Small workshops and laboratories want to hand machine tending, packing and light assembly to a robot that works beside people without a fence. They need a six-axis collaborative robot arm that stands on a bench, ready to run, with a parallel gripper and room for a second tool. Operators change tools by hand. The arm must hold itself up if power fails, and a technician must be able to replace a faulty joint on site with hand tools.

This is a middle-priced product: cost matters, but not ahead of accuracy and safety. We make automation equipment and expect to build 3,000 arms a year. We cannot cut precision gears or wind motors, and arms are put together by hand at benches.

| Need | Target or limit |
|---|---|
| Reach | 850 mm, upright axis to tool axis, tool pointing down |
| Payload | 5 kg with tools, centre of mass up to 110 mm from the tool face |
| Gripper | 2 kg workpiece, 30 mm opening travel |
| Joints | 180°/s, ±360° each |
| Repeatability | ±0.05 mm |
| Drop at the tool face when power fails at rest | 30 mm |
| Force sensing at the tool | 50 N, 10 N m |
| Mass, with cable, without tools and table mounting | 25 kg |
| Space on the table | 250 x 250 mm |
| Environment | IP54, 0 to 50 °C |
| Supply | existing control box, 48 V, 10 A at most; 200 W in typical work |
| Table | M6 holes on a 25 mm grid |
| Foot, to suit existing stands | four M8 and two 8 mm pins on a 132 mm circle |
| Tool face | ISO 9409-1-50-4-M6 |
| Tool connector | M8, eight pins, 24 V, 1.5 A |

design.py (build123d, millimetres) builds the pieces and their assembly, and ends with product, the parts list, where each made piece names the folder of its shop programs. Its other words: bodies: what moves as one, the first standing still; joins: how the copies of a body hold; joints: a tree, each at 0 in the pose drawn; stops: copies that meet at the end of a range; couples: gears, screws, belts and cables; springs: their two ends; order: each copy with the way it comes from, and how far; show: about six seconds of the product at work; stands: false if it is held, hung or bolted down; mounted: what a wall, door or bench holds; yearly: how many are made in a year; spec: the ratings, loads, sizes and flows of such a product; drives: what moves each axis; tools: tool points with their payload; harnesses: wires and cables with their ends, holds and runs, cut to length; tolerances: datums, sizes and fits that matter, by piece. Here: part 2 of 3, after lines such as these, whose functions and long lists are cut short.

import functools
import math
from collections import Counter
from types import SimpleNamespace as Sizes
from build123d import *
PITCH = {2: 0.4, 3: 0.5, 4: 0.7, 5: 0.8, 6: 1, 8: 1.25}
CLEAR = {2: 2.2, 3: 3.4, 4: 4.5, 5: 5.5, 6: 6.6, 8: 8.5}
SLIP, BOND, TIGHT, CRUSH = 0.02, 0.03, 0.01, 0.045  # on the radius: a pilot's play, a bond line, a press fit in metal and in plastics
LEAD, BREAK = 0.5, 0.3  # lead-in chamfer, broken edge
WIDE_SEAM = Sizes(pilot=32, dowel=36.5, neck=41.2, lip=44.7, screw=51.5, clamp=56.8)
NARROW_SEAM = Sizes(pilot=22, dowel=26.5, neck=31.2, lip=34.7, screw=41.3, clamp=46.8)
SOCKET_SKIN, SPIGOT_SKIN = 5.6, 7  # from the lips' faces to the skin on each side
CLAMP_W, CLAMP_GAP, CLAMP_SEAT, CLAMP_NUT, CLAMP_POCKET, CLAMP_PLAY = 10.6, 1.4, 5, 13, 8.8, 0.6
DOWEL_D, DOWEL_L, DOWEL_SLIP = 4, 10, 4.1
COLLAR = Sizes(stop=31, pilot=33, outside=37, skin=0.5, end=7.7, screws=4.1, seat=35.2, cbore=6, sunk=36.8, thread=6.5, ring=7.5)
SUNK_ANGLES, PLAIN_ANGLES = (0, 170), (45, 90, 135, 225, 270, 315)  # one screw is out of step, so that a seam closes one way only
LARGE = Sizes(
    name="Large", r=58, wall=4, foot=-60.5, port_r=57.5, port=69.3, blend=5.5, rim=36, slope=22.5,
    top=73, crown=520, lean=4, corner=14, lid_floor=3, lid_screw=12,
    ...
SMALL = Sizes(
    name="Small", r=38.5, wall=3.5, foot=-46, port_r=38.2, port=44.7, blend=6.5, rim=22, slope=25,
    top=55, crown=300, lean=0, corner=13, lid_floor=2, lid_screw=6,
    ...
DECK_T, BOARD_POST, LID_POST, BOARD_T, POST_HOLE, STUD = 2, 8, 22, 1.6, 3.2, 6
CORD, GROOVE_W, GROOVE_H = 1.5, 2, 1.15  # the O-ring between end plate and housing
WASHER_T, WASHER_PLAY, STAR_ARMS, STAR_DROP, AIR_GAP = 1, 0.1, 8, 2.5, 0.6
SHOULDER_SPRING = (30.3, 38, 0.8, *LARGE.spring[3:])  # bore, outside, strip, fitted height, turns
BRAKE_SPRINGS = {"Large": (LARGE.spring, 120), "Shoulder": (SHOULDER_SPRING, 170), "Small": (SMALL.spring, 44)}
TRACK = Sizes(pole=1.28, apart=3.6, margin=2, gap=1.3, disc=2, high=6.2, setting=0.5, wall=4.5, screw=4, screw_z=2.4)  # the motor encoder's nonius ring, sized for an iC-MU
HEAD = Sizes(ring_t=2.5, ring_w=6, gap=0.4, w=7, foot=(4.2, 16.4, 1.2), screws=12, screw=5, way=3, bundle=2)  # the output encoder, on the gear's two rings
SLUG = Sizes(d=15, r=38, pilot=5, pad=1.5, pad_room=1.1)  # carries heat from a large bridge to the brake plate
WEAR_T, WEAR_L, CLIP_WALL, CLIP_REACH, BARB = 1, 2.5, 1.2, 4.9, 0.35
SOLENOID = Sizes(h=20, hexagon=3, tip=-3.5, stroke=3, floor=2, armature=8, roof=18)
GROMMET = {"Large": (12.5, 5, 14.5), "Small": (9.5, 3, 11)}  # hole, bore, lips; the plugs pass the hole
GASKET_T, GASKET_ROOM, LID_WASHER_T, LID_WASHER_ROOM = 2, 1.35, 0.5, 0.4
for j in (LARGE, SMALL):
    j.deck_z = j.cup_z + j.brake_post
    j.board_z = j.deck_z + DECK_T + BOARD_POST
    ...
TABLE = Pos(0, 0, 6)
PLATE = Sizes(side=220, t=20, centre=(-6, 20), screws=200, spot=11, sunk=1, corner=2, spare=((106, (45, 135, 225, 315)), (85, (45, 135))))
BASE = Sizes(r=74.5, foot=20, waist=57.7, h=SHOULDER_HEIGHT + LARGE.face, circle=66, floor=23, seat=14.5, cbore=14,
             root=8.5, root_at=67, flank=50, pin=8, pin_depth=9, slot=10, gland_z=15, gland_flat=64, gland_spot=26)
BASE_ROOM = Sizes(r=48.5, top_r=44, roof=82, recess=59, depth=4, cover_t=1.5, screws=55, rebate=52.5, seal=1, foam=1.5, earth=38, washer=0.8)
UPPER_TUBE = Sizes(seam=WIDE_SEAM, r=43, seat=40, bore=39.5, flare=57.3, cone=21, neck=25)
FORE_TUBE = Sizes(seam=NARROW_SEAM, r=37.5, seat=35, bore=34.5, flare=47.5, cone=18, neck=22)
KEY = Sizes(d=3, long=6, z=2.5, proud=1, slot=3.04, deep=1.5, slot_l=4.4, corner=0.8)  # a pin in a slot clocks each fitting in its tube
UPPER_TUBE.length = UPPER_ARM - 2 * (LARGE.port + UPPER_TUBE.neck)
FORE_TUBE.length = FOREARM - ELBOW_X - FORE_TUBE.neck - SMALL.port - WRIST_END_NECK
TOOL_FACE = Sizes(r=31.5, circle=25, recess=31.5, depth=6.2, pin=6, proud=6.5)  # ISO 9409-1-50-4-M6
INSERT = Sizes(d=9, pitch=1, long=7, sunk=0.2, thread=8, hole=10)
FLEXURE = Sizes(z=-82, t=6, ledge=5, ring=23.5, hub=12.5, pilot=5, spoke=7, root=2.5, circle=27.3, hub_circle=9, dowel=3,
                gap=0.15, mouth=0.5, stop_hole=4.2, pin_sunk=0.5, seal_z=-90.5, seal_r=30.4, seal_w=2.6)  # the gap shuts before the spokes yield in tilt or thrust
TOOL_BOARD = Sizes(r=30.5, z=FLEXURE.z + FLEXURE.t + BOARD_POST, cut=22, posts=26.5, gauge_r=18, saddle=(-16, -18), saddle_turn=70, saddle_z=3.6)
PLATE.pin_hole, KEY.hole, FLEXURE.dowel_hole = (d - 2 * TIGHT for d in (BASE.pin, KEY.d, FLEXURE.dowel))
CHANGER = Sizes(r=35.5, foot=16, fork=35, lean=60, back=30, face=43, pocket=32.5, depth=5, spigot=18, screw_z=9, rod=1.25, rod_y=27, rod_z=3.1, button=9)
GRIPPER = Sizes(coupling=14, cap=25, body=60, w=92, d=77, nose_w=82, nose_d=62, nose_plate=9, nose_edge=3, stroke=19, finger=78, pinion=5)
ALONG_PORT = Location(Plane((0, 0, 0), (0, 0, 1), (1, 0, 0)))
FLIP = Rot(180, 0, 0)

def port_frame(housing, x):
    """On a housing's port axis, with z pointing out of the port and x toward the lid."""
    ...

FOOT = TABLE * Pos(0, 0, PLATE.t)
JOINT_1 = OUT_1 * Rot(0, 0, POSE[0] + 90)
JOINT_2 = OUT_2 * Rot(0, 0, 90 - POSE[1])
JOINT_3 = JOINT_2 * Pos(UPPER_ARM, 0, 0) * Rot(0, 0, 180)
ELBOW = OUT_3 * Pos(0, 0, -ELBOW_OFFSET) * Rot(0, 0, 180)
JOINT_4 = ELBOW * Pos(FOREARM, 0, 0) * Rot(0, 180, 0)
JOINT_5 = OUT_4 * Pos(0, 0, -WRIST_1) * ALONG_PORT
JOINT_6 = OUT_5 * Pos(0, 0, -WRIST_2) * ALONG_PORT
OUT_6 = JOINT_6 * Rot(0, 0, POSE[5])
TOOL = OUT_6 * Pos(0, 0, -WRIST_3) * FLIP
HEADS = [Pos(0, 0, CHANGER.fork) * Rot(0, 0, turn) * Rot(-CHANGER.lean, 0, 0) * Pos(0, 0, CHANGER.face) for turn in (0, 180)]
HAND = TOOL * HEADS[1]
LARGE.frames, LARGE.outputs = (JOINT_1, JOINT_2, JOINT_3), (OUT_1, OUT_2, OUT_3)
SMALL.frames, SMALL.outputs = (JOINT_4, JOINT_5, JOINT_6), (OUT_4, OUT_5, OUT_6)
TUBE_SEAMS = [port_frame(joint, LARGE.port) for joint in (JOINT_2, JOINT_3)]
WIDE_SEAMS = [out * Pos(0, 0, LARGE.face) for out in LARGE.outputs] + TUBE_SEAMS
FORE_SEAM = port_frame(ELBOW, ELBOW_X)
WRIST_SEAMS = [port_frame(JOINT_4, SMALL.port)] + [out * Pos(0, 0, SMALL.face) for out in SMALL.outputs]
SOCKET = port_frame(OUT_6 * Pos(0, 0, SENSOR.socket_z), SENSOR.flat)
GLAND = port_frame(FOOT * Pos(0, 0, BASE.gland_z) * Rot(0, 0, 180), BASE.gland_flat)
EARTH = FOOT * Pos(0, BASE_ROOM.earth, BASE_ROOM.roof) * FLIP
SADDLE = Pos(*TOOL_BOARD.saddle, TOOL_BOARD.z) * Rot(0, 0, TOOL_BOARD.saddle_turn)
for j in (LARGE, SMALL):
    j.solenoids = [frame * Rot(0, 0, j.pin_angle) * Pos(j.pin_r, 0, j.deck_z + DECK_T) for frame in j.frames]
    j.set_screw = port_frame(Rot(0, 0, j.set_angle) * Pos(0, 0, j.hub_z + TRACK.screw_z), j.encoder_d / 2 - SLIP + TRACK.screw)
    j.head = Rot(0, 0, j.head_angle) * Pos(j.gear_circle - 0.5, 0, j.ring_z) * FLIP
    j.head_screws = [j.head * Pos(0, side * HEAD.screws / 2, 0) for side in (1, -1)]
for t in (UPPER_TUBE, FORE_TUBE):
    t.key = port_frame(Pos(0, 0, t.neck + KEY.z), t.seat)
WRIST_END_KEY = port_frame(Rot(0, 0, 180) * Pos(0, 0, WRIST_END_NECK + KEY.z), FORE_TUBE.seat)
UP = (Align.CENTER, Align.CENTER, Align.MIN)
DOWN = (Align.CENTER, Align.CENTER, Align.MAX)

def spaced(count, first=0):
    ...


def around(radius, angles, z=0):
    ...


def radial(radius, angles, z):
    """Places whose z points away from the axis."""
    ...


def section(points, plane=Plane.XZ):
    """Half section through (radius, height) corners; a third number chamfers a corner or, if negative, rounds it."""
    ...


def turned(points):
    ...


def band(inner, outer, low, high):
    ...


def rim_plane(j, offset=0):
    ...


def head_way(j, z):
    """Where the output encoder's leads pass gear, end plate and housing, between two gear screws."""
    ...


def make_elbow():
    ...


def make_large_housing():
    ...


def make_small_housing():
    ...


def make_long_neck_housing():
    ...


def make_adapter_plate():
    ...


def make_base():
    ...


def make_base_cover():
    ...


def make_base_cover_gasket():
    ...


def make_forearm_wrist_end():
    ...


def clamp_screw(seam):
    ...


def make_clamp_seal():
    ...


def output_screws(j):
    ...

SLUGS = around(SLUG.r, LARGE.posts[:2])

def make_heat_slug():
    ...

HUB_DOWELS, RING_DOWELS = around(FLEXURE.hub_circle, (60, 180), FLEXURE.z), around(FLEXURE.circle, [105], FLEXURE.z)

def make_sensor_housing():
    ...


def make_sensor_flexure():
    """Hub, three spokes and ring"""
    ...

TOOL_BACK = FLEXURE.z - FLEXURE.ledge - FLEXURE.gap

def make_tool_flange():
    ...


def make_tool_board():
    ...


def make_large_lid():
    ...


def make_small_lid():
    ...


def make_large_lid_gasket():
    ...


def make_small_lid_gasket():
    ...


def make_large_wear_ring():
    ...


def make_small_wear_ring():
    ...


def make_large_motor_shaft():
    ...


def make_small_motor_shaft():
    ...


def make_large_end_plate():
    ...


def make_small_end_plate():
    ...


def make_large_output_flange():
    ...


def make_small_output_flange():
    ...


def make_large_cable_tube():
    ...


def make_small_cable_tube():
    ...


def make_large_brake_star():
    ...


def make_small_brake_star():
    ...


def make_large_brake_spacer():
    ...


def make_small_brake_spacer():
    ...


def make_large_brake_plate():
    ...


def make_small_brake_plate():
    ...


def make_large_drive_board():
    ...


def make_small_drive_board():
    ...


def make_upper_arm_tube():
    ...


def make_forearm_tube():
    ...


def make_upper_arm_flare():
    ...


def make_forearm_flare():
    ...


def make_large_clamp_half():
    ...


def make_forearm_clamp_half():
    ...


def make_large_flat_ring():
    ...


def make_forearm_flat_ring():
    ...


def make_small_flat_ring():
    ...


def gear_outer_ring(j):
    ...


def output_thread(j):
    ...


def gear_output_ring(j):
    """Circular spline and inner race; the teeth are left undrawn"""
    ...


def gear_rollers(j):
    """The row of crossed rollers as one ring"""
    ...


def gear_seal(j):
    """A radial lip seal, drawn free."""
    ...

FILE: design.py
def flexspline(j):
    bore, low, skin, rim = j.pitch_r - 0.6, j.gear_z + 2, j.brim_z + 0.5, j.brim_r
    with BuildPart() as piece:
        revolve(section([(bore, low), (j.pitch_r + 0.1, low), (j.pitch_r + 0.1, j.gear_z + j.teeth_h), (bore + 0.4, j.gear_z + j.teeth_h + 1),
                         (bore + 0.4, skin, -0.6), (rim, skin), (rim, j.brim_z), (j.gear_r - SLIP, j.brim_z), (j.gear_r - SLIP, j.plate_z, BREAK),
                         (rim, j.plate_z, BREAK), (rim, skin + 0.4), (bore, skin + 0.4, -1)]), Axis.Z)
        with Locations(around(j.gear_circle, spaced(j.screws), j.plate_z)):
            Hole(CLEAR[j.screw] / 2)
        with Locations(head_way(j, j.plate_z)):
            Hole(HEAD.way / 2)
    return piece.part


def wave_generator(j):
    top = j.cam_z + j.cam_h
    return turned([(j.cam_d / 2, j.cam_z), (j.cam_r, j.cam_z), (j.cam_r, top), (j.cam_d / 2, top, LEAD)])


def flexible_bearing(j):
    """Drawn round like its cam, and with the outer race turning along"""
    inner, outer = j.cam_r, j.pitch_r - 0.65
    with BuildPart() as piece:
        for low, high in ((inner, inner + 0.9), (outer - 0.9, outer)):
            revolve(section(band(low, high, j.cam_z, j.cam_z + j.cam_h)), Axis.Z)
        with BuildSketch(Plane.XZ):  # the row of balls
            with Locations(((inner + outer) / 2, j.cam_z + j.cam_h / 2)):
                RegularPolygon((outer - inner) / 2 - 0.5, 8)
        revolve(axis=Axis.Z)
    return piece.part


def bearing_ring(size, outer):
    bore, outside, width = size[0] / 2, size[1] / 2, size[2]
    third, play = (outside - bore) / 3, 0.03 if outer else 0
    seat, gap, row = outside if outer else bore, bore + third + play, width / 5 + play
    balls = [(gap, width / 2 - row), (gap + third, width / 2 - row, 0.6), (gap + third, width / 2 + row, 0.6), (gap, width / 2 + row)]  # one ridge
    return turned([(seat, 0, BREAK), (gap, 0), *balls, (gap, width), (seat, width, BREAK)])


def stator(j):
    with BuildPart() as piece:
        top = j.stack_z + j.stack
        revolve(section([(j.gap_r, j.stack_z), (j.stator_r, j.stack_z), (j.stator_r, top, BREAK), (j.gap_r, top)]), Axis.Z)
        with Locations(around(j.gap_r, spaced(18), j.stack_z)):
            Box(2.4, 1.2, j.stack, align=UP, mode=Mode.SUBTRACT)  # slot mouths
    return piece.part


def windings(j):
    inner, outer, top = j.gap_r + 1.3, j.stator_r - j.bare, j.stack_z + j.stack
    with BuildPart() as piece:
        for root, tip in ((j.stack_z, j.stack_z - j.winding), (top, top + j.winding)):
            revolve(section([(inner, root), (outer, root), (outer, tip, 1.2), (inner, tip, 1.2)]), Axis.Z)
            with Locations(around(outer, spaced(18, j.outlet_angle + 6), tip)):
                Box(20, 0.8, 1.5 * j.winding, mode=Mode.SUBTRACT)  # between the coils
        with Locations(around(j.lead_r, [j.outlet_angle], j.lead_z - 0.75)):  # potted outlet: the phase leads lie along the coils while the stator goes in
            Box(outer - inner - 0.4, 4, 4.5, align=(Align.CENTER, Align.MAX, Align.CENTER))
    return piece.part


def rotor(j):
    outer, low, high = j.gap_r - AIR_GAP, j.stack_z - 2, j.stack_z + j.stack + 2
    with BuildPart() as piece:
        revolve(section([(j.rotor_d / 2, low, 0.15), (outer, low), (outer, high), (j.rotor_d / 2, high)]), Axis.Z)
        with Locations(around(outer, spaced(20), low)):
            Box(5, 0.5, high - low, align=UP, mode=Mode.SUBTRACT)  # between the magnets
    return piece.part


def wave_spring(size):
    bore, outside, t, high = size
    wave = (high - t) / 2
    edges = [Edge.make_spline([(d / 2 * math.cos(a), d / 2 * math.sin(a), wave + wave * math.cos(3 * a)) for a in map(math.radians, spaced(36))], periodic=True)
             for d in (bore, outside)]
    with BuildPart() as piece:
        extrude(Face.make_surface_from_curves(*edges), t, dir=(0, 0, 1))
    return piece.part


def brake_spring(size):
    """A wave spring of several turns, crest to crest, as a tube of its fitted length"""
    bore, outside, _, high, _ = size
    return turned(band(bore / 2, outside / 2, 0, high))


def snap_ring(size, way):
    """A plain snap ring that stands out of its groove outward (way 1) or inward (-1)."""
    floor, wide, t = size
    with BuildPart() as piece:
        revolve(section(band(*sorted((floor / 2, floor / 2 + way * wide)), 0, t)), Axis.Z, 350 if way > 0 else 335)
    return piece.part


def circlip(j):
    groove, t, back, lug = j.clip
    with BuildPart() as piece:
        with BuildSketch():
            with Locations((0.2 * back, 0)):
                Circle(groove / 2 + 0.8 * back)
            with Locations((-groove / 2 - lug / 2 + 1, 0)):
                RectangleRounded(lug + 1, 10, 1)
                Rectangle(3 * lug, 3.3, mode=Mode.SUBTRACT)
            Circle(groove / 2, mode=Mode.SUBTRACT)
            with Locations((-groove / 2 - lug / 2 + 0.7, 0)), GridLocations(0, 6.6, 1, 2):
                Circle(0.85, mode=Mode.SUBTRACT)  # for the pliers
        extrude(amount=t)
    return piece.part


def brake_washer(j):
    return turned(band(j.brake_d / 2 + 0.05, j.washer_d / 2, 0, WASHER_T))


def motor_encoder_ring(j):
    """Its hub slides on the shaft: the air gap is set by a gauge on the board's standoffs, and a set screw locks it."""
    bore, disc = j.encoder_d / 2, j.track_z - TRACK.disc
    with BuildPart() as piece:
        revolve(section([(bore, j.hub_z, 0.1), (bore + TRACK.wall, j.hub_z), (bore + TRACK.wall, disc), (j.track_r, disc), (j.track_r, j.track_z), (bore, j.track_z)]), Axis.Z)
        with Locations(j.set_screw):
            Cylinder(1.5, 2 * TRACK.wall, mode=Mode.SUBTRACT)
    return piece.part


def output_encoder_ring(j):
    """Pressed on until it is flush with the gear's output face."""
    bore, outer, top = j.spline_r - j.ring_tight, j.spline_r + HEAD.ring_t, j.gear_z + HEAD.ring_w
    return turned([(bore, j.gear_z), (outer, j.gear_z), (outer, top), (bore, top, LEAD)])


def read_head(j):
    """It stands on the gear's outer ring; its leads leave by its foot."""
    front, back = (r - (j.gear_circle - 0.5) for r in (j.spline_r + HEAD.ring_t + HEAD.gap, j.gear_r - 2))
    with BuildPart() as piece:
        Box(*HEAD.foot, align=UP)
        with Locations(((front + back) / 2, 0, 0)):
            Box(back - front, HEAD.w, j.ring_z - j.gear_z - 0.6, align=UP)
        with GridLocations(0, HEAD.screws, 1, 2):
            Hole(CLEAR[2] / 2)
    return piece.part


def make_encoder_lead_seal():
    """Pushed into the housing's web, where the leads' way would pass the end plate's O-ring."""
    bore, seat = HEAD.bundle / 2, HEAD.way / 2 + 0.15
    return turned([(bore, -4), (seat, -4, BREAK), (seat, 0), (seat + 0.6, 0), (seat + 0.6, 1), (bore, 1)])


def brake_solenoid(j):
    s, size = SOLENOID, j.solenoid
    guide, bore, neck = size.pin / 2 + 0.03, size.core / 2 + 0.05, s.h - s.hexagon
    with BuildPart() as piece:
        Cylinder(size.d / 2, neck, align=UP)
        Cylinder(size.nose / 2, DECK_T, align=DOWN)
        with BuildSketch(Plane.XY.offset(neck)):
            RegularPolygon(size.flats / 2, 6, major_radius=False)
        extrude(amount=s.hexagon)
        revolve(section([(0, -DECK_T), (guide, -DECK_T), (guide, s.floor), (bore, s.floor), (bore, s.roof), (0, s.roof)]), Axis.Z, mode=Mode.SUBTRACT)
    return piece.part


SPRING_SEAT = SOLENOID.floor + SOLENOID.stroke + SOLENOID.armature


def brake_pin(j):
    """Drawn in, as it is under power; at the end of its stroke it stands between the star's arms."""
    s, pin, core = SOLENOID, j.solenoid.pin / 2, j.solenoid.core / 2
    return turned([(0, s.tip), (pin, s.tip, BREAK), (pin, s.floor + s.stroke), (core, s.floor + s.stroke), (core, SPRING_SEAT), (1.5, SPRING_SEAT), (1.5, s.roof), (0, s.roof)])


def brake_pin_spring(j):
    """A coil spring as a tube of its fitted length"""
    return turned(band(0.35 * j.solenoid.core, 0.4 * j.solenoid.core, 0, SOLENOID.roof - SPRING_SEAT))


def make_thermal_pad():
    return turned(band(0, SLUG.d / 2, 0, SLUG.pad))


def grommet(j):
    """Slit, so that it goes round wires that have their plugs on."""
    hole, bore, lips = (d / 2 for d in GROMMET[j.name])
    with BuildPart() as piece:
        revolve(section([(bore, -0.7, BREAK), (lips, -0.7, BREAK), (lips, 0), (hole, 0), (hole, BOARD_T), (lips, BOARD_T),
                         (lips, BOARD_T + 1.5, LEAD), (bore, BOARD_T + 1.5, LEAD)]), Axis.Z)
        Box(0.1, 2 * lips, 10, align=(Align.CENTER, Align.MIN, Align.CENTER), mode=Mode.SUBTRACT)
    return piece.part


def barbed_peg(panel):
    peg = POST_HOLE / 2
    with BuildPart() as piece:
        revolve(section([(0, panel), (peg - SLIP, panel), (peg - SLIP, 0), (peg + BARB, 0), (peg - BARB, -1.4), (0, -1.4)]), Axis.Z)
        Box(1, 2 * POST_HOLE, 2 * panel, mode=Mode.SUBTRACT)
    return piece.part


def wire_clip(bundle):
    """Snapped into the brake plate; it keeps the wires off the brake star, and takes them from the side."""
    reach = CLIP_REACH + bundle / 2
    with BuildPart() as piece:
        with BuildSketch(Plane.XY.offset(DECK_T)):
            SlotCenterPoint((reach / 2, 0), (reach, 0), bundle + 2 * CLIP_WALL)
        extrude(amount=CLIP_WALL)
        add(barbed_peg(DECK_T))
        with Locations((reach, 0, DECK_T)):
            Cylinder(bundle / 2 + CLIP_WALL, DECK_T + STAR_DROP + 0.5, align=DOWN)
            Hole(bundle / 2)
            Box(2 * bundle, bundle / 4, 20, align=(Align.MIN, Align.CENTER, Align.CENTER), mode=Mode.SUBTRACT)
    return piece.part


def make_wire_saddle():
    """Snapped into the tool board; it takes the twist and pull of the trunk before the plug."""
    side = SMALL.bundle + 2 * CLIP_WALL
    with BuildPart() as piece:
        with Locations((0, 0, BOARD_T)):
            Box(side, 4, TOOL_BOARD.saddle_z + side / 2, align=UP)
        add(barbed_peg(BOARD_T))
        with Locations((0, 0, BOARD_T + TOOL_BOARD.saddle_z)):
            Cylinder(SMALL.bundle / 2, side, rotation=(90, 0, 0), mode=Mode.SUBTRACT)
            Box(SMALL.bundle / 4, side, side, align=UP, mode=Mode.SUBTRACT)
    return piece.part


# ================================================================ Bought: fasteners and fittings
def screw(m, length, head, key):
    """A shank down from z = 0 under a head with these corners; the T10 sockets of the M3 screws are hexagons here"""
    top = head[-1][1]
    with BuildPart() as piece:
        revolve(section([(0, -length), (m / 2, -length, 0.12 * m), *head, (0, top)]), Axis.Z)
        with BuildSketch(Plane.XY.offset(top)):
            RegularPolygon(key / 2, 6, major_radius=False)
        extrude(amount=-0.55 * key, mode=Mode.SUBTRACT)
    return piece.part


@functools.cache
def cap_screw(m, length):
    d, key = {2: (3.8, 1.5), 3: (5.5, 2.5), 4: (7, 3), 5: (8.5, 4), 6: (10, 5), 8: (13, 6)}[m]  # ISO 4762
    return screw(m, length, [(m / 2, 0), (d / 2, 0), (d / 2, m, 0.1 * m)], key)


@functools.cache
def button_screw(length):
    return screw(3, length, [(1.5, 0), (2.85, 0), (2.85, 0.3), (2.3, 1.1), (1.4, 1.65)], 2)  # ISO 7380


def make_countersunk_wrist_screw():
    return screw(3, 8, [(1.5, -1.3), (2.75, -0.05), (2.75, 0)], 2)  # ISO 14581


def make_encoder_set_screw():
    return screw(3, TRACK.screw, [(1.5, 0)], 1.5)  # ISO 4026


def dowel(d, length):
    return turned([(0, 0), (d / 2, 0, 0.1 * d), (d / 2, length, 0.1 * d), (0, length)])


def standoff(length):
    with BuildPart() as piece:
        with BuildSketch():
            RegularPolygon(2.75, 6, major_radius=False, rotation=30)
        extrude(amount=length)
        Cylinder(1.5, STUD, align=DOWN)
        with Locations((0, 0, length)):
            Cylinder(1.5, min(length - 2, 10), align=DOWN, mode=Mode.SUBTRACT)
    return piece.part


def make_lid_washer():
    return turned(band(1.5, 3, 0, LID_WASHER_T))


def make_earth_washer():
    with BuildPart() as piece:
        revolve(section(band(2.15, 4, 0, BASE_ROOM.washer)), Axis.Z)
        with PolarLocations(4, 11):
            Box(2, 0.5, 2, mode=Mode.SUBTRACT)
    return piece.part


def o_ring(bore, cord):
    with BuildPart() as piece:
        Torus((bore + cord) / 2, cord / 2)
    return piece.part


def make_thread_insert():
    return turned([(3, 0, BREAK), (INSERT.d / 2, 0), (INSERT.d / 2, -INSERT.long, LEAD), (3, -INSERT.long)])


def make_strain_gauge():
    with BuildPart() as piece:
        Box(9, 4, 0.3, align=UP)
    return piece.part


def make_cable_gland():
    with BuildPart() as piece:
        revolve(section([(0, -8), (8, -8), (8, 0), (7.6, 0), (7.6, 5.5), (10.6, 5.5), (10.6, 19), (7.6, 25), (0, 25)]), Axis.Z)
        with BuildSketch():
            RegularPolygon(9.5, 6, major_radius=False)
        extrude(amount=3.5)
        Hole(5)
    return piece.part


def make_tool_socket():
    return turned([(0, -5), (4, -5), (4, 0), (5, 0), (5, 2), (4, 2), (4, 9), (0, 9)])  # IEC 61076-2-104, M8, eight pins


PLUG_END = 26


def make_tool_plug():
    return turned([(0, 9), (4, 9), (4, 3), (5, 3), (5, 12), (4.3, 12), (4.3, 21), (3, 23), (3, PLUG_END), (0, PLUG_END)])


# ================================================================ Bought: tool changer and gripper
CHANGER_SCREWS = radial(CHANGER.r - 5, (0, 180), CHANGER.screw_z)


def make_changer_adapter():
    c = CHANGER
    with BuildPart() as piece:
        pilot = TOOL_FACE.recess / 2 - SLIP
        revolve(section([(0, -3), (pilot, -3, LEAD), (pilot, 0), (c.r, 0, 1), (c.r, c.foot), (c.spigot, c.foot, LEAD), (c.spigot, 2), (0, 2)]), Axis.Z)
        with Locations(around(TOOL_FACE.circle, spaced(4, 45), c.foot)):
            CounterBoreHole(CLEAR[6] / 2, 5.3, 10)
        with Locations(CHANGER_SCREWS):
            Cylinder(3.8, 6, align=UP, mode=Mode.SUBTRACT)
            Cylinder(CLEAR[4] / 2, 14, align=DOWN, mode=Mode.SUBTRACT)
        with Locations((TOOL_FACE.circle, 0, 0)):
            Cylinder(TOOL_FACE.pin / 2 - SLIP, 5, align=DOWN)
    return piece.part


CHANGER_OUTLET = Pos(31, 0, 32) * ALONG_PORT
CHANGER_BUTTONS = [port_frame(head * Pos(0, 0, (CHANGER.back - CHANGER.face) / 2), CHANGER.r - 2) for head in HEADS]


def make_dual_tool_changer():
    c = CHANGER
    with BuildPart() as piece:
        revolve(section([(0, 3), (c.spigot - SLIP, 3, LEAD), (c.spigot - SLIP, c.foot), (c.r, c.foot), (c.r - 1, c.foot + 3), (24, 50), (12, 76), (0, 76)]), Axis.Z)
        with BuildSketch(Plane.YZ):
            Polygon((-27, c.foot + 2), (27, c.foot + 2), (39, 30), (11, 78), (-11, 78), (-39, 30), align=None)
        extrude(amount=10, both=True)
        with Locations(HEADS):
            Cylinder(c.r, c.face - c.back, align=DOWN)
            Cylinder(c.pocket, c.depth, align=DOWN, mode=Mode.SUBTRACT)
            with Locations((0, c.r - 4, 0)):
                Box(10, 12, c.depth + 1, align=DOWN, mode=Mode.SUBTRACT)  # for the tool's latch
        with Locations([head * Pos(0, 0, -c.depth) for head in HEADS]):
            Box(13, 28, 1, align=UP)
            with Locations((0, 0, 1)):
                Box(9, 22, 0.4, align=DOWN, mode=Mode.SUBTRACT)  # field for the type plate
            with Locations((-20, 0, 0)):
                Box(16, 18, 3, align=UP)
            with Locations((-20, 0, 3)), GridLocations(2.5, 2.5, 3, 3):
                Cylinder(0.8, 0.4, align=DOWN, mode=Mode.SUBTRACT)  # contacts
            with Locations((0, -c.rod_y, c.depth - c.rod_z)):
                Cylinder(c.rod, 40, rotation=(0, 90, 0))  # the rod that the tool hooks under
            with PolarLocations(25, 4, 45):
                Cylinder(5, 2.5, align=UP)
                Cylinder(2.3, 2.5, align=UP, mode=Mode.SUBTRACT)
        with Locations(radial(c.spigot, (0, 180), c.screw_z)):
            Cylinder(2, 10, align=DOWN, mode=Mode.SUBTRACT)
        with Locations(CHANGER_OUTLET):
            Cylinder(4, 6, align=DOWN)
        with Locations(CHANGER_BUTTONS):
            Cylinder(c.button / 2, 4, align=UP, mode=Mode.SUBTRACT)
    return piece.part


def make_changer_button():
    """It frees the latch; its travel is left out"""
    return turned([(0, 0), (CHANGER.button / 2, 0), (CHANGER.button / 2, 4, -0.8), (0, 4)])


def make_changer_cable_holder():
    with BuildPart() as piece:
        with BuildSketch(Plane.XY.offset(-1)):
            with Locations((0, CHANGER.r + 1)):
                RectangleRounded(30, 14, 3)
            Circle(CHANGER.r, mode=Mode.SUBTRACT)
        extrude(amount=-11)
        with Locations((0, CHANGER.r + 7, -6.5)):
            Cylinder(2.5, 32, rotation=(0, 90, 0), mode=Mode.SUBTRACT)
    return piece.part


COUPLING_SCREW = 145


def make_gripper_coupling():
    c = CHANGER
    pilot, side, low = c.pocket - SLIP, c.rod - c.rod_y + SLIP, 0.1 - c.depth
    with BuildPart() as piece:
        revolve(section([(0, -1.8), (pilot, -1.8, LEAD), (pilot, 0), (c.r, 0), (c.r, GRIPPER.coupling, 1), (0, GRIPPER.coupling)]), Axis.Z)
        extrude(section([(side, -1), (side, low + 1.25), (side - 0.7, low + 0.55), (side - 0.3, low), (side + 1.5, low), (side + 1.5, -1)], Plane.YZ), 10, both=True)  # the hook
        with Locations(radial(c.r, spaced(2, COUPLING_SCREW), GRIPPER.coupling / 2)):
            Cylinder(2, 1.5, align=DOWN, mode=Mode.SUBTRACT)  # sunk screws
    return piece.part


def make_gripper_cap():
    g = GRIPPER
    with BuildPart() as piece:
        for z, w, d, r in ((0, 66, 62, 28), (0.45, g.w - 8, g.d - 3, 16), (0.8, g.w + 1, g.d + 1, 10), (1, g.w + 1, g.d + 1, 9)):
            with BuildSketch(Plane.XY.offset(g.coupling + z * g.cap)):
                RectangleRounded(w, d, r)
        loft()
        Hole(20)
    return piece.part


NOSE = GRIPPER.coupling + GRIPPER.cap + GRIPPER.body
JAW = Sizes(gap=0.5, long=16, wide=24, neck=14, finger=6, rack=4, rack_z=NOSE - 18, rack_h=5.5)


def make_gripper_body():
    g = GRIPPER
    with BuildPart() as piece:
        for z, w, d in ((-g.body, g.w, g.d), (-0.65 * g.body, g.w - 1, g.d - 1), (-0.2 * g.body, g.nose_w + 1, g.nose_d + 2), (0, g.nose_w, g.nose_d)):
            with BuildSketch(Plane.XY.offset(NOSE + z)):
                RectangleRounded(w, d, 8)
        loft()
        with Locations((0, 0, NOSE)):
            Box(g.w, g.d, g.nose_plate, align=DOWN, mode=Mode.SUBTRACT)
        with BuildSketch(Plane.XY.offset(NOSE - g.nose_plate)):  # the seam under the nose plate
            RectangleRounded(g.nose_w - 1, g.nose_d - 1, 7.5)
        extrude(amount=0.6)
        with BuildSketch(Plane.XY.offset(NOSE)):
            RectangleRounded(g.nose_w, g.nose_d + 1, 8)
        extrude(amount=0.6 - g.nose_plate)
        chamfer(piece.edges().group_by(Axis.Z)[-1], g.nose_edge)
        with Locations((0, 0, NOSE - g.nose_edge - 1)), GridLocations(g.nose_w - 20, g.nose_d - 6, 2, 2):  # its four screws
            Cylinder(3.2, g.nose_plate, align=UP, mode=Mode.SUBTRACT)
            add(button_screw(6))
        slot = 2 * (JAW.gap + JAW.long + g.stroke)
        with Locations((0, 0, NOSE)):
            Box(slot, JAW.neck + 0.1, 3, align=DOWN, mode=Mode.SUBTRACT)
        with Locations((0, 0, NOSE - 3)):
            Box(slot, JAW.wide + 0.1, 8.1, align=DOWN, mode=Mode.SUBTRACT)
            Box(slot, 2 * (g.pinion + JAW.rack) + 0.2, NOSE - JAW.rack_z - 2.9, align=DOWN, mode=Mode.SUBTRACT)
            Cylinder(3.03, 30, align=DOWN, mode=Mode.SUBTRACT)
            Box(2 * JAW.gap, JAW.wide + 1, 9.4, align=DOWN)
    return piece.part


def make_gripper_finger():
    side = (Align.MIN, Align.CENTER, Align.MIN)
    with BuildPart() as piece:
        with Locations((JAW.gap, 0, NOSE - 11.05)):
            Box(JAW.long, JAW.wide, 8, align=side)
            Box(JAW.long, JAW.neck, 14, align=side)
            Box(JAW.finger, JAW.neck - 2, GRIPPER.finger + 11, align=side)
        with Locations((JAW.gap + JAW.long, GRIPPER.pinion, JAW.rack_z)):  # the rack; its teeth are left undrawn
            Box(JAW.long + GRIPPER.stroke + 4, JAW.rack, JAW.rack_h, align=(Align.MAX, Align.MIN, Align.MIN))
            Box(JAW.long, JAW.rack, 8, align=(Align.MAX, Align.MIN, Align.MIN))
    return piece.part


def make_gripper_pinion():
    low, high, r = JAW.rack_z, JAW.rack_z + JAW.rack_h, GRIPPER.pinion - 0.05
    return turned([(0, low - 14), (3, low - 14), (3, low), (r, low), (r, high), (0, high)])


# ================================================================ Assembly
def fitted(part, frames, places=(Location(),)):
    return [frame * place * part for frame in frames for place in places]


def at(*heights):
    return [Pos(0, 0, z) for z in heights]


def from_below(places):
    return [place * FLIP for place in places]


def halves(place=Location()):
    return [place, Rot(0, 0, 180) * place]


def seal_places(seam):
    return halves(clamp_screw(seam) * Pos(0, 0, CLAMP_GAP / 2 - CLAMP_SEAT) * FLIP)


if __name__ == "__main__":
    assembly = Compound(children=[
        TABLE * make_adapter_plate(),  # Adapter plate-1
        *fitted(cap_screw(6, 25), [FOOT * Pos(*PLATE.centre, -PLATE.sunk)], GridLocations(PLATE.screws, PLATE.screws, 2, 2).locations),  # Table screw
        *fitted(dowel(BASE.pin, 20), [FOOT], around(BASE.circle, (90, 270), -13)),  # Base pin
        FOOT * make_base(),  # Base-1
        *fitted(cap_screw(8, 30), [FOOT], around(BASE.circle, spaced(4, 45), BASE.seat)),  # Base bolt
        FOOT * Pos(0, 0, BASE_ROOM.depth - BASE_ROOM.cover_t) * make_base_cover(),  # Base cover-1
        FOOT * Pos(0, 0, BASE_ROOM.depth) * make_base_cover_gasket(),  # Base cover gasket-1
        *fitted(button_screw(6), [FOOT], from_below(around(BASE_ROOM.screws, spaced(3), BASE_ROOM.depth - BASE_ROOM.cover_t))),  # Base cover screw
        GLAND * make_cable_gland(),  # Cable gland-1
        EARTH * make_earth_washer(),  # Earth washer-1
        EARTH * Pos(0, 0, BASE_ROOM.washer) * cap_screw(4, 8),  # Earth screw-1
        *fitted(make_large_housing(), LARGE.frames),  # Large housing
        *fitted(make_small_housing(), [JOINT_4, JOINT_6]),  # Small housing
        JOINT_5 * make_long_neck_housing(),  # Long neck housing-1
        *fitted(stator(LARGE), LARGE.frames),  # Large stator
        *fitted(windings(LARGE), LARGE.frames),  # Large stator windings
        *fitted(rotor(LARGE), LARGE.frames),  # Large rotor
        *fitted(make_large_motor_shaft(), LARGE.frames),  # Large motor shaft
        *fitted(make_large_end_plate(), LARGE.frames),  # Large end plate
        *fitted(o_ring(LARGE.o_ring, CORD), LARGE.frames, at(LARGE.seat_z - GROOVE_H / 2)),  # Large end plate O-ring
        *fitted(wave_spring(LARGE.preload), LARGE.outputs, at(LARGE.preload_z)),  # Large bearing wave spring
        *fitted(bearing_ring(LARGE.rear, True), LARGE.frames, at(LARGE.rear_z)),  # Large rear bearing outer ring
        *fitted(bearing_ring(LARGE.rear, False), LARGE.frames, at(LARGE.rear_z)),  # Large rear bearing inner ring
        *fitted(snap_ring(LARGE.bore_ring, -1), LARGE.frames, at(LARGE.bore_ring_z)),  # Large bore snap ring
        *fitted(snap_ring(LARGE.shaft_ring, 1), LARGE.frames, at(LARGE.shaft_ring_z)),  # Large shaft snap ring
        *fitted(bearing_ring(LARGE.front, True), LARGE.outputs, at(LARGE.front_z)),  # Large front bearing outer ring
        *fitted(bearing_ring(LARGE.front, False), LARGE.frames, at(LARGE.front_z)),  # Large front bearing inner ring
        *fitted(gear_outer_ring(LARGE), LARGE.frames),  # Large gear outer ring
        *fitted(gear_rollers(LARGE), LARGE.outputs),  # Large gear crossed rollers
        *fitted(gear_output_ring(LARGE), LARGE.outputs),  # Large gear output ring
        *fitted(gear_seal(LARGE), LARGE.frames),  # Large gear seal
        *fitted(flexspline(LARGE), LARGE.frames),  # Large flexspline
        *fitted(wave_generator(LARGE), LARGE.frames),  # Large wave generator
        *fitted(flexible_bearing(LARGE), LARGE.frames),  # Large wave generator bearing
        *fitted(cap_screw(LARGE.screw, LARGE.gear_screw), LARGE.frames, from_below(around(LARGE.gear_circle, spaced(LARGE.screws), LARGE.ring_z))),  # Large gear screw
        *fitted(make_large_wear_ring(), LARGE.frames),  # Large wear ring
        *fitted(make_large_output_flange(), LARGE.outputs),  # Large output flange
        *fitted(make_large_cable_tube(), LARGE.outputs),  # Large cable tube
        *fitted(cap_screw(LARGE.screw, LARGE.output_screw), LARGE.outputs, from_below(around(LARGE.output_circle, output_screws(LARGE), LARGE.face + LARGE.output_seat))),  # Large output screw, thread lock
        *fitted(circlip(LARGE), LARGE.frames, at(*LARGE.clips_z)),  # Large brake circlip
        *fitted(brake_spring(LARGE.spring), [JOINT_1, JOINT_3], at(LARGE.spring_z)),  # Large brake wave spring
        *fitted(brake_spring(SHOULDER_SPRING), [JOINT_2], at(LARGE.spring_z)),  # Shoulder brake wave spring
        *fitted(make_large_brake_spacer(), LARGE.frames, at(LARGE.star_z - 2 * WASHER_T, LARGE.star_z + LARGE.star.t + WASHER_T)),  # Large brake spacer
        *fitted(brake_washer(LARGE), LARGE.frames, at(LARGE.star_z - WASHER_T, LARGE.star_z + LARGE.star.t)),  # Large brake friction washer
        *fitted(make_large_brake_star(), LARGE.frames, at(LARGE.star_z)),  # Large brake star
        *fitted(standoff(LARGE.brake_post), LARGE.frames, around(LARGE.post_r, LARGE.posts, LARGE.cup_z)),  # Large plate standoff
        *fitted(make_large_brake_plate(), LARGE.frames, at(LARGE.deck_z)),  # Large brake plate
        *fitted(wire_clip(LARGE.bundle), LARGE.frames, around(LARGE.peg_r, LARGE.notches[:2], LARGE.deck_z)),  # Large wire clip
        *fitted(wire_clip(HEAD.bundle), LARGE.frames, around(LARGE.peg_r, [LARGE.head_angle], LARGE.deck_z)),  # Encoder wire clip
        *fitted(motor_encoder_ring(LARGE), LARGE.frames),  # Large motor encoder ring
        *fitted(make_encoder_set_screw(), LARGE.frames, [LARGE.set_screw]),  # Encoder set screw, thread lock
        *fitted(output_encoder_ring(LARGE), LARGE.outputs),  # Large output encoder ring
        *fitted(read_head(LARGE), LARGE.frames, [LARGE.head]),  # Large output encoder head
        *fitted(cap_screw(2, HEAD.screw), LARGE.frames, [place * Pos(0, 0, HEAD.foot[2]) for place in LARGE.head_screws]),  # Encoder head screw, thread lock
        *fitted(make_encoder_lead_seal(), LARGE.frames, head_way(LARGE, LARGE.seat_z + LARGE.web)),  # Encoder lead seal
        *fitted(brake_solenoid(LARGE), LARGE.solenoids),  # Large brake solenoid
        *fitted(brake_pin(LARGE), LARGE.solenoids),  # Large brake pin
        *fitted(brake_pin_spring(LARGE), LARGE.solenoids, at(SPRING_SEAT)),  # Large brake pin spring
        *fitted(standoff(BOARD_POST), LARGE.frames, around(LARGE.post_r, LARGE.posts, LARGE.deck_z + DECK_T)),  # Board standoff
        *fitted(make_heat_slug(), [frame * Pos(0, 0, LARGE.deck_z + DECK_T) for frame in LARGE.frames], SLUGS),  # Heat slug
        *fitted(make_thermal_pad(), [frame * Pos(0, 0, LARGE.board_z - SLUG.pad_room) for frame in LARGE.frames], SLUGS),  # Thermal pad
        *fitted(make_large_drive_board(), LARGE.frames, at(LARGE.board_z)),  # Large drive board
        *fitted(grommet(LARGE), LARGE.frames, at(LARGE.board_z)),  # Large grommet
        *fitted(standoff(LID_POST), LARGE.frames, around(LARGE.post_r, LARGE.posts, LARGE.board_z + BOARD_T)),  # Lid standoff
        *fitted(make_large_lid_gasket(), LARGE.frames, [rim_plane(LARGE).location]),  # Large lid gasket
        *fitted(make_large_lid(), LARGE.frames),  # Large lid
        *fitted(make_lid_washer(), LARGE.frames, around(LARGE.post_r, LARGE.posts, LARGE.lid_seat + LARGE.lid_floor)),  # Lid washer
        *fitted(button_screw(LARGE.lid_screw), LARGE.frames, around(LARGE.post_r, LARGE.posts, LARGE.lid_seat + LARGE.lid_floor + LID_WASHER_ROOM)),  # Large lid screw
        *fitted(stator(SMALL), SMALL.frames),  # Small stator
        *fitted(windings(SMALL), SMALL.frames),  # Small stator windings
        *fitted(rotor(SMALL), SMALL.frames),  # Small rotor
        *fitted(make_small_motor_shaft(), SMALL.frames),  # Small motor shaft
        *fitted(make_small_end_plate(), SMALL.frames),  # Small end plate
        *fitted(o_ring(SMALL.o_ring, CORD), SMALL.frames, at(SMALL.seat_z - GROOVE_H / 2)),  # Small end plate O-ring
        *fitted(wave_spring(SMALL.preload), SMALL.outputs, at(SMALL.preload_z)),  # Small bearing wave spring
        *fitted(bearing_ring(SMALL.rear, True), SMALL.frames, at(SMALL.rear_z)),  # Small rear bearing outer ring
        *fitted(bearing_ring(SMALL.rear, False), SMALL.frames, at(SMALL.rear_z)),  # Small rear bearing inner ring
        *fitted(snap_ring(SMALL.bore_ring, -1), SMALL.frames, at(SMALL.bore_ring_z)),  # Small bore snap ring
        *fitted(snap_ring(SMALL.shaft_ring, 1), SMALL.frames, at(SMALL.shaft_ring_z)),  # Small shaft snap ring
        *fitted(bearing_ring(SMALL.front, True), SMALL.outputs, at(SMALL.front_z)),  # Small front bearing outer ring
        *fitted(bearing_ring(SMALL.front, False), SMALL.frames, at(SMALL.front_z)),  # Small front bearing inner ring
        *fitted(gear_outer_ring(SMALL), SMALL.frames),  # Small gear outer ring
        *fitted(gear_rollers(SMALL), SMALL.outputs),  # Small gear crossed rollers
        *fitted(gear_output_ring(SMALL), SMALL.outputs),  # Small gear output ring
        *fitted(gear_seal(SMALL), SMALL.frames),  # Small gear seal
        *fitted(flexspline(SMALL), SMALL.frames),  # Small flexspline
        *fitted(wave_generator(SMALL), SMALL.frames),  # Small wave generator
        *fitted(flexible_bearing(SMALL), SMALL.frames),  # Small wave generator bearing

        *fitted(cap_screw(SMALL.screw, SMALL.gear_screw), SMALL.frames, from_below(around(SMALL.gear_circle, spaced(SMALL.screws), SMALL.ring_z))),  # Small gear screw
        *fitted(make_small_wear_ring(), SMALL.frames),  # Small wear ring
        *fitted(make_small_output_flange(), SMALL.outputs),  # Small output flange
        *fitted(make_small_cable_tube(), SMALL.outputs),  # Small cable tube
        *fitted(cap_screw(SMALL.screw, SMALL.output_screw), SMALL.outputs, from_below(around(SMALL.output_circle, output_screws(SMALL), SMALL.face + SMALL.output_seat))),  # Small output screw, thread lock
        *fitted(circlip(SMALL), SMALL.frames, at(*SMALL.clips_z)),  # Small brake circlip
        *fitted(brake_spring(SMALL.spring), SMALL.frames, at(SMALL.spring_z)),  # Small brake wave spring
        *fitted(make_small_brake_spacer(), SMALL.frames, at(SMALL.star_z - 2 * WASHER_T, SMALL.star_z + SMALL.star.t + WASHER_T)),  # Small brake spacer
        *fitted(brake_washer(SMALL), SMALL.frames, at(SMALL.star_z - WASHER_T, SMALL.star_z + SMALL.star.t)),  # Small brake friction washer
        *fitted(make_small_brake_star(), SMALL.frames, at(SMALL.star_z)),  # Small brake star
        *fitted(standoff(SMALL.brake_post), SMALL.frames, around(SMALL.post_r, SMALL.posts, SMALL.cup_z)),  # Small plate standoff
        *fitted(make_small_brake_plate(), SMALL.frames, at(SMALL.deck_z)),  # Small brake plate
        *fitted(wire_clip(SMALL.bundle), SMALL.frames, around(SMALL.peg_r, SMALL.notches[:2], SMALL.deck_z)),  # Small wire clip
        *fitted(wire_clip(HEAD.bundle), SMALL.frames, around(SMALL.peg_r, [SMALL.head_angle], SMALL.deck_z)),  # Encoder wire clip
        *fitted(motor_encoder_ring(SMALL), SMALL.frames),  # Small motor encoder ring
        *fitted(make_encoder_set_screw(), SMALL.frames, [SMALL.set_screw]),  # Encoder set screw, thread lock
        *fitted(output_encoder_ring(SMALL), SMALL.outputs),  # Small output encoder ring
        *fitted(read_head(SMALL), SMALL.frames, [SMALL.head]),  # Small output encoder head
        *fitted(cap_screw(2, HEAD.screw), SMALL.frames, [place * Pos(0, 0, HEAD.foot[2]) for place in SMALL.head_screws]),  # Encoder head screw, thread lock
        *fitted(make_encoder_lead_seal(), SMALL.frames, head_way(SMALL, SMALL.seat_z + SMALL.web)),  # Encoder lead seal
        *fitted(brake_solenoid(SMALL), SMALL.solenoids),  # Small brake solenoid
        *fitted(brake_pin(SMALL), SMALL.solenoids),  # Small brake pin
        *fitted(brake_pin_spring(SMALL), SMALL.solenoids, at(SPRING_SEAT)),  # Small brake pin spring
        *fitted(standoff(BOARD_POST), SMALL.frames, around(SMALL.post_r, SMALL.posts, SMALL.deck_z + DECK_T)),  # Board standoff
        *fitted(make_small_drive_board(), SMALL.frames, at(SMALL.board_z)),  # Small drive board
        *fitted(grommet(SMALL), SMALL.frames, at(SMALL.board_z)),  # Small grommet
        *fitted(standoff(LID_POST), SMALL.frames, around(SMALL.post_r, SMALL.posts, SMALL.board_z + BOARD_T)),  # Lid standoff
        *fitted(make_small_lid_gasket(), SMALL.frames, [rim_plane(SMALL).location]),  # Small lid gasket
        *fitted(make_small_lid(), SMALL.frames),  # Small lid
        *fitted(make_lid_washer(), SMALL.frames, around(SMALL.post_r, SMALL.posts, SMALL.lid_seat + SMALL.lid_floor)),  # Lid washer
        *fitted(button_screw(SMALL.lid_screw), SMALL.frames, around(SMALL.post_r, SMALL.posts, SMALL.lid_seat + SMALL.lid_floor + LID_WASHER_ROOM)),  # Small lid screw
        *fitted(standoff(BOARD_POST), [OUT_6], around(TOOL_BOARD.posts, spaced(3, 60), FLEXURE.z + FLEXURE.t)),  # Board standoff
        *fitted(make_upper_arm_flare(), TUBE_SEAMS),  # Upper arm flare
        TUBE_SEAMS[0] * Pos(0, 0, UPPER_TUBE.neck) * make_upper_arm_tube(),  # Upper arm tube-1
        ELBOW * make_elbow(),  # Elbow-1
        FORE_SEAM * make_forearm_flare(),  # Forearm flare-1
        FORE_SEAM * Pos(0, 0, FORE_TUBE.neck) * make_forearm_tube(),  # Forearm tube-1
        WRIST_SEAMS[0] * make_forearm_wrist_end(),  # Forearm wrist end-1
        *fitted(dowel(KEY.d, KEY.long), [seam * UPPER_TUBE.key for seam in TUBE_SEAMS], at(KEY.proud - KEY.long)),  # Tube key pin
        *fitted(dowel(KEY.d, KEY.long), [FORE_SEAM * FORE_TUBE.key, WRIST_SEAMS[0] * WRIST_END_KEY], at(KEY.proud - KEY.long)),  # Tube key pin
        *fitted(dowel(DOWEL_D, DOWEL_L), WIDE_SEAMS, [Pos(WIDE_SEAM.dowel, 0, -DOWEL_L / 2)]),  # Seam dowel
        FORE_SEAM * Pos(NARROW_SEAM.dowel, 0, -DOWEL_L / 2) * dowel(DOWEL_D, DOWEL_L),  # Seam dowel
        *fitted(make_large_clamp_half(), WIDE_SEAMS, halves()),  # Large clamp half
        *fitted(make_forearm_clamp_half(), [FORE_SEAM], halves()),  # Forearm clamp half
        *fitted(make_clamp_seal(), WIDE_SEAMS, seal_places(WIDE_SEAM)),  # Clamp seal
        *fitted(make_clamp_seal(), [FORE_SEAM], seal_places(NARROW_SEAM)),  # Clamp seal
        *fitted(cap_screw(5, 20), WIDE_SEAMS, halves(clamp_screw(WIDE_SEAM))),  # Clamp screw
        *fitted(cap_screw(5, 20), [FORE_SEAM], halves(clamp_screw(NARROW_SEAM))),  # Clamp screw
        *fitted(make_large_flat_ring(), WIDE_SEAMS, at(-SOCKET_SKIN)),  # Large flat ring
        *fitted(make_forearm_flat_ring(), [FORE_SEAM], at(-SOCKET_SKIN)),  # Forearm flat ring
        *fitted(make_small_flat_ring(), WRIST_SEAMS, at(COLLAR.skin)),  # Small flat ring
        *fitted(make_countersunk_wrist_screw(), WRIST_SEAMS, radial(COLLAR.sunk, SUNK_ANGLES, COLLAR.screws)),  # Countersunk wrist screw, thread lock
        *fitted(button_screw(8), WRIST_SEAMS, radial(COLLAR.seat, PLAIN_ANGLES, COLLAR.screws)),  # Wrist screw, thread lock
        OUT_6 * make_sensor_housing(),  # Sensor housing-1
        OUT_6 * make_sensor_flexure(),  # Sensor flexure-1
        OUT_6 * make_tool_flange(),  # Tool flange-1
        *fitted(make_thread_insert(), [TOOL], around(TOOL_FACE.circle, spaced(4, 45), -INSERT.sunk)),  # Thread insert
        OUT_6 * Pos(0, 0, FLEXURE.seal_z) * o_ring(2 * FLEXURE.seal_r - 0.4, 2),  # Flange O-ring-1
        *fitted(dowel(DOWEL_D, DOWEL_L), [OUT_6], around(FLEXURE.circle, spaced(3, 60), TOOL_BACK - DOWEL_L / 2 - FLEXURE.pin_sunk)),  # Overload pin
        *fitted(dowel(FLEXURE.dowel, DOWEL_L), [OUT_6 * Pos(0, 0, 0.5 - FLEXURE.ledge)], HUB_DOWELS + RING_DOWELS),  # Flexure dowel
        *fitted(cap_screw(3, 10), [OUT_6], around(FLEXURE.circle, spaced(6, 30), FLEXURE.z + FLEXURE.t)),  # Flexure ring screw, thread lock
        *fitted(cap_screw(3, 12), [OUT_6], around(FLEXURE.hub_circle, spaced(6, 30), FLEXURE.z + FLEXURE.t)),  # Flexure hub screw, thread lock
        *fitted(make_strain_gauge(), [OUT_6], around(TOOL_BOARD.gauge_r, spaced(3), FLEXURE.z + FLEXURE.t)),  # Strain gauge
        OUT_6 * Pos(0, 0, TOOL_BOARD.z) * make_tool_board(),  # Tool board-1
        OUT_6 * SADDLE * make_wire_saddle(),  # Wire saddle-1
        *fitted(button_screw(6), [OUT_6], around(TOOL_BOARD.posts, spaced(3, 60), TOOL_BOARD.z + BOARD_T)),  # Tool board screw
        SOCKET * make_tool_socket(),  # Tool socket-1
        SOCKET * make_tool_plug(),  # Tool plug-1
        TOOL * make_changer_adapter(),  # Changer adapter-1
        *fitted(cap_screw(6, 12), [TOOL], around(TOOL_FACE.circle, spaced(4, 45), CHANGER.foot - 10)),  # Tool screw
        TOOL * make_dual_tool_changer(),  # Dual tool changer-1
        *fitted(cap_screw(4, 20), [TOOL], CHANGER_SCREWS),  # Changer screw
        TOOL * HEADS[0] * make_changer_cable_holder(),  # Changer cable holder-1
        *fitted(make_changer_button(), [TOOL], CHANGER_BUTTONS),  # Changer button
        HAND * make_gripper_coupling(),  # Gripper coupling-1
        HAND * make_gripper_cap(),  # Gripper cap-1
        HAND * make_gripper_body(),  # Gripper body-1
        HAND * make_gripper_pinion(),  # Gripper pinion-1
        HAND * make_gripper_finger(),  # Gripper right finger-1
        HAND * Rot(0, 0, 180) * make_gripper_finger(),  # Gripper left finger-1
    ])


# ================================================================ Product
def made(name, material, finish, **more):
    pieces[name] = {"folder": name.lower().replace(" ", "_"), "material": material, "finish": finish, **more}


def bought(name, unit, material, finish, grams, **more):
    pieces[name] = {"bought": unit, "material": material, "finish": finish, "grams": grams, **more}


def point(frame, x=0, y=0, z=0):
    return [round(v, 4) for v in (frame * Pos(x, y, z)).position]


def way(frame, x=0, y=0, z=1):
    return [round(v, 7) for v in ((frame * Pos(x, y, z)).position - frame.position).normalized()]


def thread(place, d, depth, male=False, pitch=None):
    return {"male": male, "d": d, "pitch": pitch or PITCH[d], "from": point(place), "to": point(place, z=-depth)}


def take(name, count=1):
    """The names of the next copies of a piece, in the order of the assembly."""
    taken[name] += count
    return [f"{name}-{taken[name] - count + k + 1}" for k in range(count)]


def on(body, name, count=1):
    names = take(name, count)
    bodies.setdefault(body, []).extend(names)
    return names if count > 1 else names[0]


def put(names, frame, direction=(0, 0, 1), travel=80):
    return {"put": [names] if isinstance(names, str) else list(names), "from": way(frame, *direction), "travel": travel}


def join(how, piece, *others):
    joins.extend([piece, other, how] for other in others)


pieces, bodies, joins, joints, stops, couples, springs, drives, taken = {}, {"base": []}, [], [], [], [], [], [], Counter()
BELOW = (0, 0, -1)
ALU, BRIGHT, GREY, BLUE = "aluminium 6061-T6", "aluminium", "#8a8985 paint", "#9cc6da plastic"
AXES = ("base", "shoulder", "elbow", "wrist 1", "wrist 2", "wrist 3")
LINKS = ("base", "shoulder link", "upper arm", "forearm", "wrist 1 link", "wrist 2 link", "flange")

for name in ("Adapter plate", "Base", "Upper arm flare", "Upper arm tube", "Forearm flare", "Forearm tube", "Forearm wrist end", "Sensor housing"):
    made(name, ALU, BRIGHT)
for name in ("Large clamp half", "Forearm clamp half", "Sensor flexure", "Tool flange"):
    made(name, "aluminium 7075-T6", BRIGHT)
for name in ("Large housing", "Small housing", "Long neck housing", "Elbow"):
    made(name, "aluminium A356", GREY)
for name in ("Large flat ring", "Forearm flat ring", "Small flat ring"):
    made(name, "rubber NBR", "black rubber")
made("Base cover", "aluminium 5052-H32", "aluminium")
made("Clamp seal", "foam", "black foam")
made("Base cover gasket", "foam", "black foam")
made("Tool board", "FR4", "green")
made("Heat slug", ALU, "aluminium")
for name, standard in {"Base pin": "ISO2338 8x20", "Base bolt": "ISO4762 M8x30", "Base cover screw": "ISO7380 M3x6", "Earth screw": "ISO4762 M4x8",
                       "Table screw": "ISO4762 M6x25", "Seam dowel": "ISO2338 4x10", "Clamp screw": "ISO4762 M5x20", "Wrist screw, thread lock": "ISO7380 M3x8",
                       "Overload pin": "ISO2338 4x10", "Flexure ring screw, thread lock": "ISO4762 M3x10", "Flexure hub screw, thread lock": "ISO4762 M3x12", "Flange O-ring": "ORING 60x2",
                       "Flexure dowel": "ISO2338 3x10", "Tube key pin": "ISO2338 3x6", "Encoder set screw, thread lock": "ISO4026 M3x4", "Encoder head screw, thread lock": "ISO4762 M2x5",
                       "Tool board screw": "ISO7380 M3x6", "Tool screw": "ISO4762 M6x12", "Changer screw": "ISO4762 M4x20"}.items():
    pieces[name] = {"bought": standard, "finish": "black rubber" if "O-ring" in name else "zinc steel"}
bought("Countersunk wrist screw, thread lock", "countersunk screw ISO 14581 M3 x 8, 10.9", "steel", "zinc steel", 0.5, threads=[thread(Pos(0, 0, -1.3), 3, 6.7, True)])
bought("Cable gland", "EMC cable gland M16 x 1.5 for 5 to 10 mm cable, with a contact spring for the screen", "brass", "nickel", 24, threads=[thread(Location(), 16, 8, True, 1.5)])
bought("Earth washer", "serrated lock washer DIN 6798 A 4.3", "spring steel", "zinc steel", 0.15)
bought("Thread insert", f"solid thread insert M6 in M{INSERT.d} x {INSERT.pitch}, {INSERT.long} long, with thread lock", "stainless steel", "steel", 1.9,
       threads=[thread(Location(), INSERT.d, INSERT.long, True, INSERT.pitch), thread(Location(), 6, INSERT.long)])
bought("Lid washer", "sealing washer 3 x 6 x 0.5", "rubber NBR", "grey rubber", 0.02)
bought("Strain gauge", "foil strain gauge, two full bridges of 1 kOhm, for bending in and out of its plane, with leads", "polyimide", "#c8801e plastic", 0.05)
bought("Tool socket", "circular connector M8, 8 pins, panel, with leads, 30 V, 1.5 A", "brass", "nickel", 4,
       threads=[thread(Location(), 8, 5, True, 0.5), thread(Pos(0, 0, 9), 8, 7, True, 1)])
bought("Tool plug", "circular cable plug M8, 8 pins, straight, 30 V, 1.5 A", "brass", "nickel", 8, threads=[thread(Pos(0, 0, 3) * FLIP, 8, 6, pitch=1)])
bought("Thermal pad", f"insulating thermal gap pad {SLUG.d} x {SLUG.pad}, 6 W/mK", "silicone", "grey rubber", 0.8)
bought("Encoder lead seal", f"wire sealing grommet for a {HEAD.way} mm hole and a {HEAD.bundle} mm lead", "silicone", "grey rubber", 0.05)
bought("Encoder wire clip", f"push-in wire clip for a {POST_HOLE} mm hole and a {HEAD.bundle} mm bundle", "PA66", "white plastic", 0.1, flexible=True)
bought("Wire saddle", f"push-in wire saddle clip for a {POST_HOLE} mm hole and a {SMALL.bundle} mm bundle", "PA66", "white plastic", 0.15, flexible=True)
for name, ((bore, outside, strip, high, turns), newtons) in BRAKE_SPRINGS.items():
    bought(f"{name} brake wave spring", f"crest-to-crest wave spring {outside} x {bore} x {strip}, {turns} turns, {newtons} N at {high} high", "spring steel", "bright steel",
           round(math.pi / 4 * (outside ** 2 - bore ** 2) * strip * turns * 7.85e-3, 1))
bought("Changer adapter", "tool changer adapter for ISO 9409-1-50-4-M6", "aluminium", "aluminium", 110)
unit = "dual quick tool changer, 120 degrees, 24 V"
bought("Dual tool changer", unit, "aluminium", "aluminium", 297, threads=[thread(place, 4, 10) for place in radial(CHANGER.spigot, (0, 180), CHANGER.screw_z)])
bought("Changer button", unit, "PA6", "black plastic", 0.3)
bought("Changer cable holder", unit, "PA6", "#6fae4f plastic", 3)
unit = "parallel gripper, servo motor with gearbox and rack, stroke 38, 140 N, 24 V, 2 A peak"
bought("Gripper coupling", unit, "aluminium", "aluminium", 140)
bought("Gripper cap", unit, "PC-ABS", "#2b2927 plastic", 150)
bought("Gripper body", unit, "aluminium", "aluminium", 743)
bought("Gripper pinion", unit, "steel", "steel", 7)
bought("Gripper right finger", unit, "aluminium", "aluminium", 30)
bought("Gripper left finger", unit, "aluminium", "aluminium", 30)


def standoff_piece(name, length):
    bought(name, f"male-female hexagon standoff M3 x {length} + {STUD}, 5.5 across flats, brass", "brass", "brass", round(0.22 * length, 1),
           threads=[thread(Location(), 3, STUD, True), thread(Pos(0, 0, length), 3, min(length - 2, 10))])


standoff_piece("Board standoff", BOARD_POST)
standoff_piece("Lid standoff", LID_POST)
for j, gear_text, gear_grams, motor_text, motor_grams, bearings, small_grams in (
        (LARGE, "87 N m at 2000 rpm, 140 N m on average, peak 204 N m, 369 N m in an emergency stop, crossed roller output bearing 258 N m", (520, 45, 440, 6, 100, 55, 50),
         "1.9 N m, peak 5.4 N m", (227, 169, 358), ((6806, 26), (6807, 30)), 3),
        (SMALL, "10 N m at 2000 rpm, 14 N m on average, peak 36 N m, 70 N m in an emergency stop, crossed roller output bearing 74 N m", (175, 14, 120, 3, 34, 12, 14),
         "0.42 N m, peak 1.2 N m", (69, 43, 92), ((6802, 7), (6803, 8)), 0.7)):
    n = j.name
    made(f"{n} motor shaft", "alloy steel 42CrMo4", "steel")
    made(f"{n} end plate", "steel C45", "blackened steel")
    made(f"{n} output flange", "steel C45", "blackened steel")
    made(f"{n} cable tube", ALU, "aluminium")
    made(f"{n} wear ring", "PTFE", "white plastic")
    made(f"{n} brake star", "spring steel", "blackened steel")
    made(f"{n} brake plate", "steel DC01", "zinc steel")
    made(f"{n} drive board", "FR4", "green")
    made(f"{n} lid", "PC-ABS", BLUE)
    made(f"{n} lid gasket", "foam", "black foam")
    made(f"{n} brake spacer", "spring steel", "bright steel")
    unit = f"strain wave reducer, high-torque hat type unit {j.gear_size}, 100 to 1, {gear_text}"
    for part, grams in zip(("gear outer ring", "gear crossed rollers", "gear output ring", "gear seal", "flexspline", "wave generator", "wave generator bearing"), gear_grams):
        bought(f"{n} {part}", unit, *(("rubber NBR", "black rubber") if "seal" in part else ("bearing steel", "bright steel")), grams)
    pieces[f"{n} gear output ring"]["threads"] = [thread(place, j.screw, output_thread(j)) for place in from_below(around(j.output_circle, output_screws(j), j.gear_z))]
    pieces[f"{n} gear outer ring"]["threads"] = [thread(place, 2, HEAD.screw) for place in j.head_screws]
    size = j.solenoid
    unit = f"tubular pull solenoid 12 V, 2 W, {size.d} x {SOLENOID.h}, stroke {SOLENOID.stroke}, with {size.pin} mm pin, return spring and thread lock"
    bought(f"{n} brake solenoid", unit, "steel", "zinc steel", 22 if j is LARGE else 10, threads=[thread(Location(), size.nose, DECK_T, True, size.pitch)])
    bought(f"{n} brake pin", unit, "hardened steel", "steel", 4.7 if j is LARGE else 2.5)
    bought(f"{n} brake pin spring", unit, "spring steel", "steel", 0.05, flexible=True)
    unit = f"frameless torque motor {2 * j.stator_r:g} x {j.stack}, bore {j.rotor_d}, {motor_text}, 48 V"
    bought(f"{n} stator", unit, "laminated silicon steel", "steel", motor_grams[0])
    bought(f"{n} stator windings", unit, "copper, potted", "copper", motor_grams[1])
    bought(f"{n} rotor", unit, "steel ring with neodymium magnets", "nickel", motor_grams[2])
    for place, size, (number, grams) in zip(("front", "rear"), (j.front, j.rear), bearings):
        for ring in ("outer", "inner"):
            bought(f"{n} {place} bearing {ring} ring", f"sealed ball bearing {number}-2RS, {size[0]} x {size[1]} x {size[2]}", "bearing steel", "ground steel", grams / 2)
    bought(f"{n} bearing wave spring", "wave spring washer {1} x {0} x {2}, {4} N".format(*j.preload, 90 if j is LARGE else 40), "spring steel", "bright steel", small_grams / 2, flexible=True)
    for part, d, size in (("bore", j.rear[1], j.bore_ring), ("shaft", j.rear[0], j.shaft_ring)):
        bought(f"{n} {part} snap ring", f"plain snap ring for a {d} mm {part}, {size[1]} x {size[2]}", "spring steel", "blackened spring steel", small_grams, flexible=True)
    bought(f"{n} brake circlip", f"external circlip {j.brake_d} x {j.clip[1]}, DIN 471", "spring steel", "blackened spring steel", small_grams, flexible=True)
    bought(f"{n} brake friction washer", f"friction washer {j.brake_d} x {j.washer_d} x {WASHER_T}", "friction lining", "#7a5230 plastic", small_grams / 2)
    bought(f"{n} motor encoder ring", f"absolute magnetic encoder ring {2 * j.track_r} on a hub, bore {j.encoder_d}, axial nonius track, {j.pole_pairs} pole pairs of {TRACK.pole}",
           "aluminium", "black plastic", 4 * small_grams + 4, threads=[thread(j.set_screw, 3, TRACK.screw)])
    ring = f"{2 * (j.spline_r + HEAD.ring_t):g} x {2 * j.spline_r:g} x {HEAD.ring_w}"
    bought(f"{n} output encoder ring", f"absolute magnetic encoder ring {ring}, radial track", "steel", "black plastic", 28 if j is LARGE else 17)
    bought(f"{n} output encoder head", f"encoder read head matched to the ring {ring}, 19 bit, SSI, 3.3 V, with leads", "PBT", "black plastic", 2)
    bought(f"{n} grommet", "split rubber grommet for a {0} mm hole, {0} x {1}, 1.6 mm panel".format(*GROMMET[n]), "rubber", "black rubber", 0.2, flexible=True)
    bought(f"{n} wire clip", f"push-in wire clip for a {POST_HOLE} mm hole and a {j.bundle} mm bundle", "PA66", "white plastic", 0.2, flexible=True)
    pieces[f"{n} end plate O-ring"] = {"bought": f"ORING {j.o_ring}x{CORD}", "finish": "black rubber"}
    pieces[f"{n} gear screw"] = {"bought": f"ISO4762 M{j.screw}x{j.gear_screw}"}
    pieces[f"{n} output screw, thread lock"] = {"bought": f"ISO4762 M{j.screw}x{j.output_screw}"}
    pieces[f"{n} lid screw"] = {"bought": f"ISO7380 M3x{j.lid_screw}", "finish": "zinc steel"}
    standoff_piece(f"{n} plate standoff", j.brake_post)
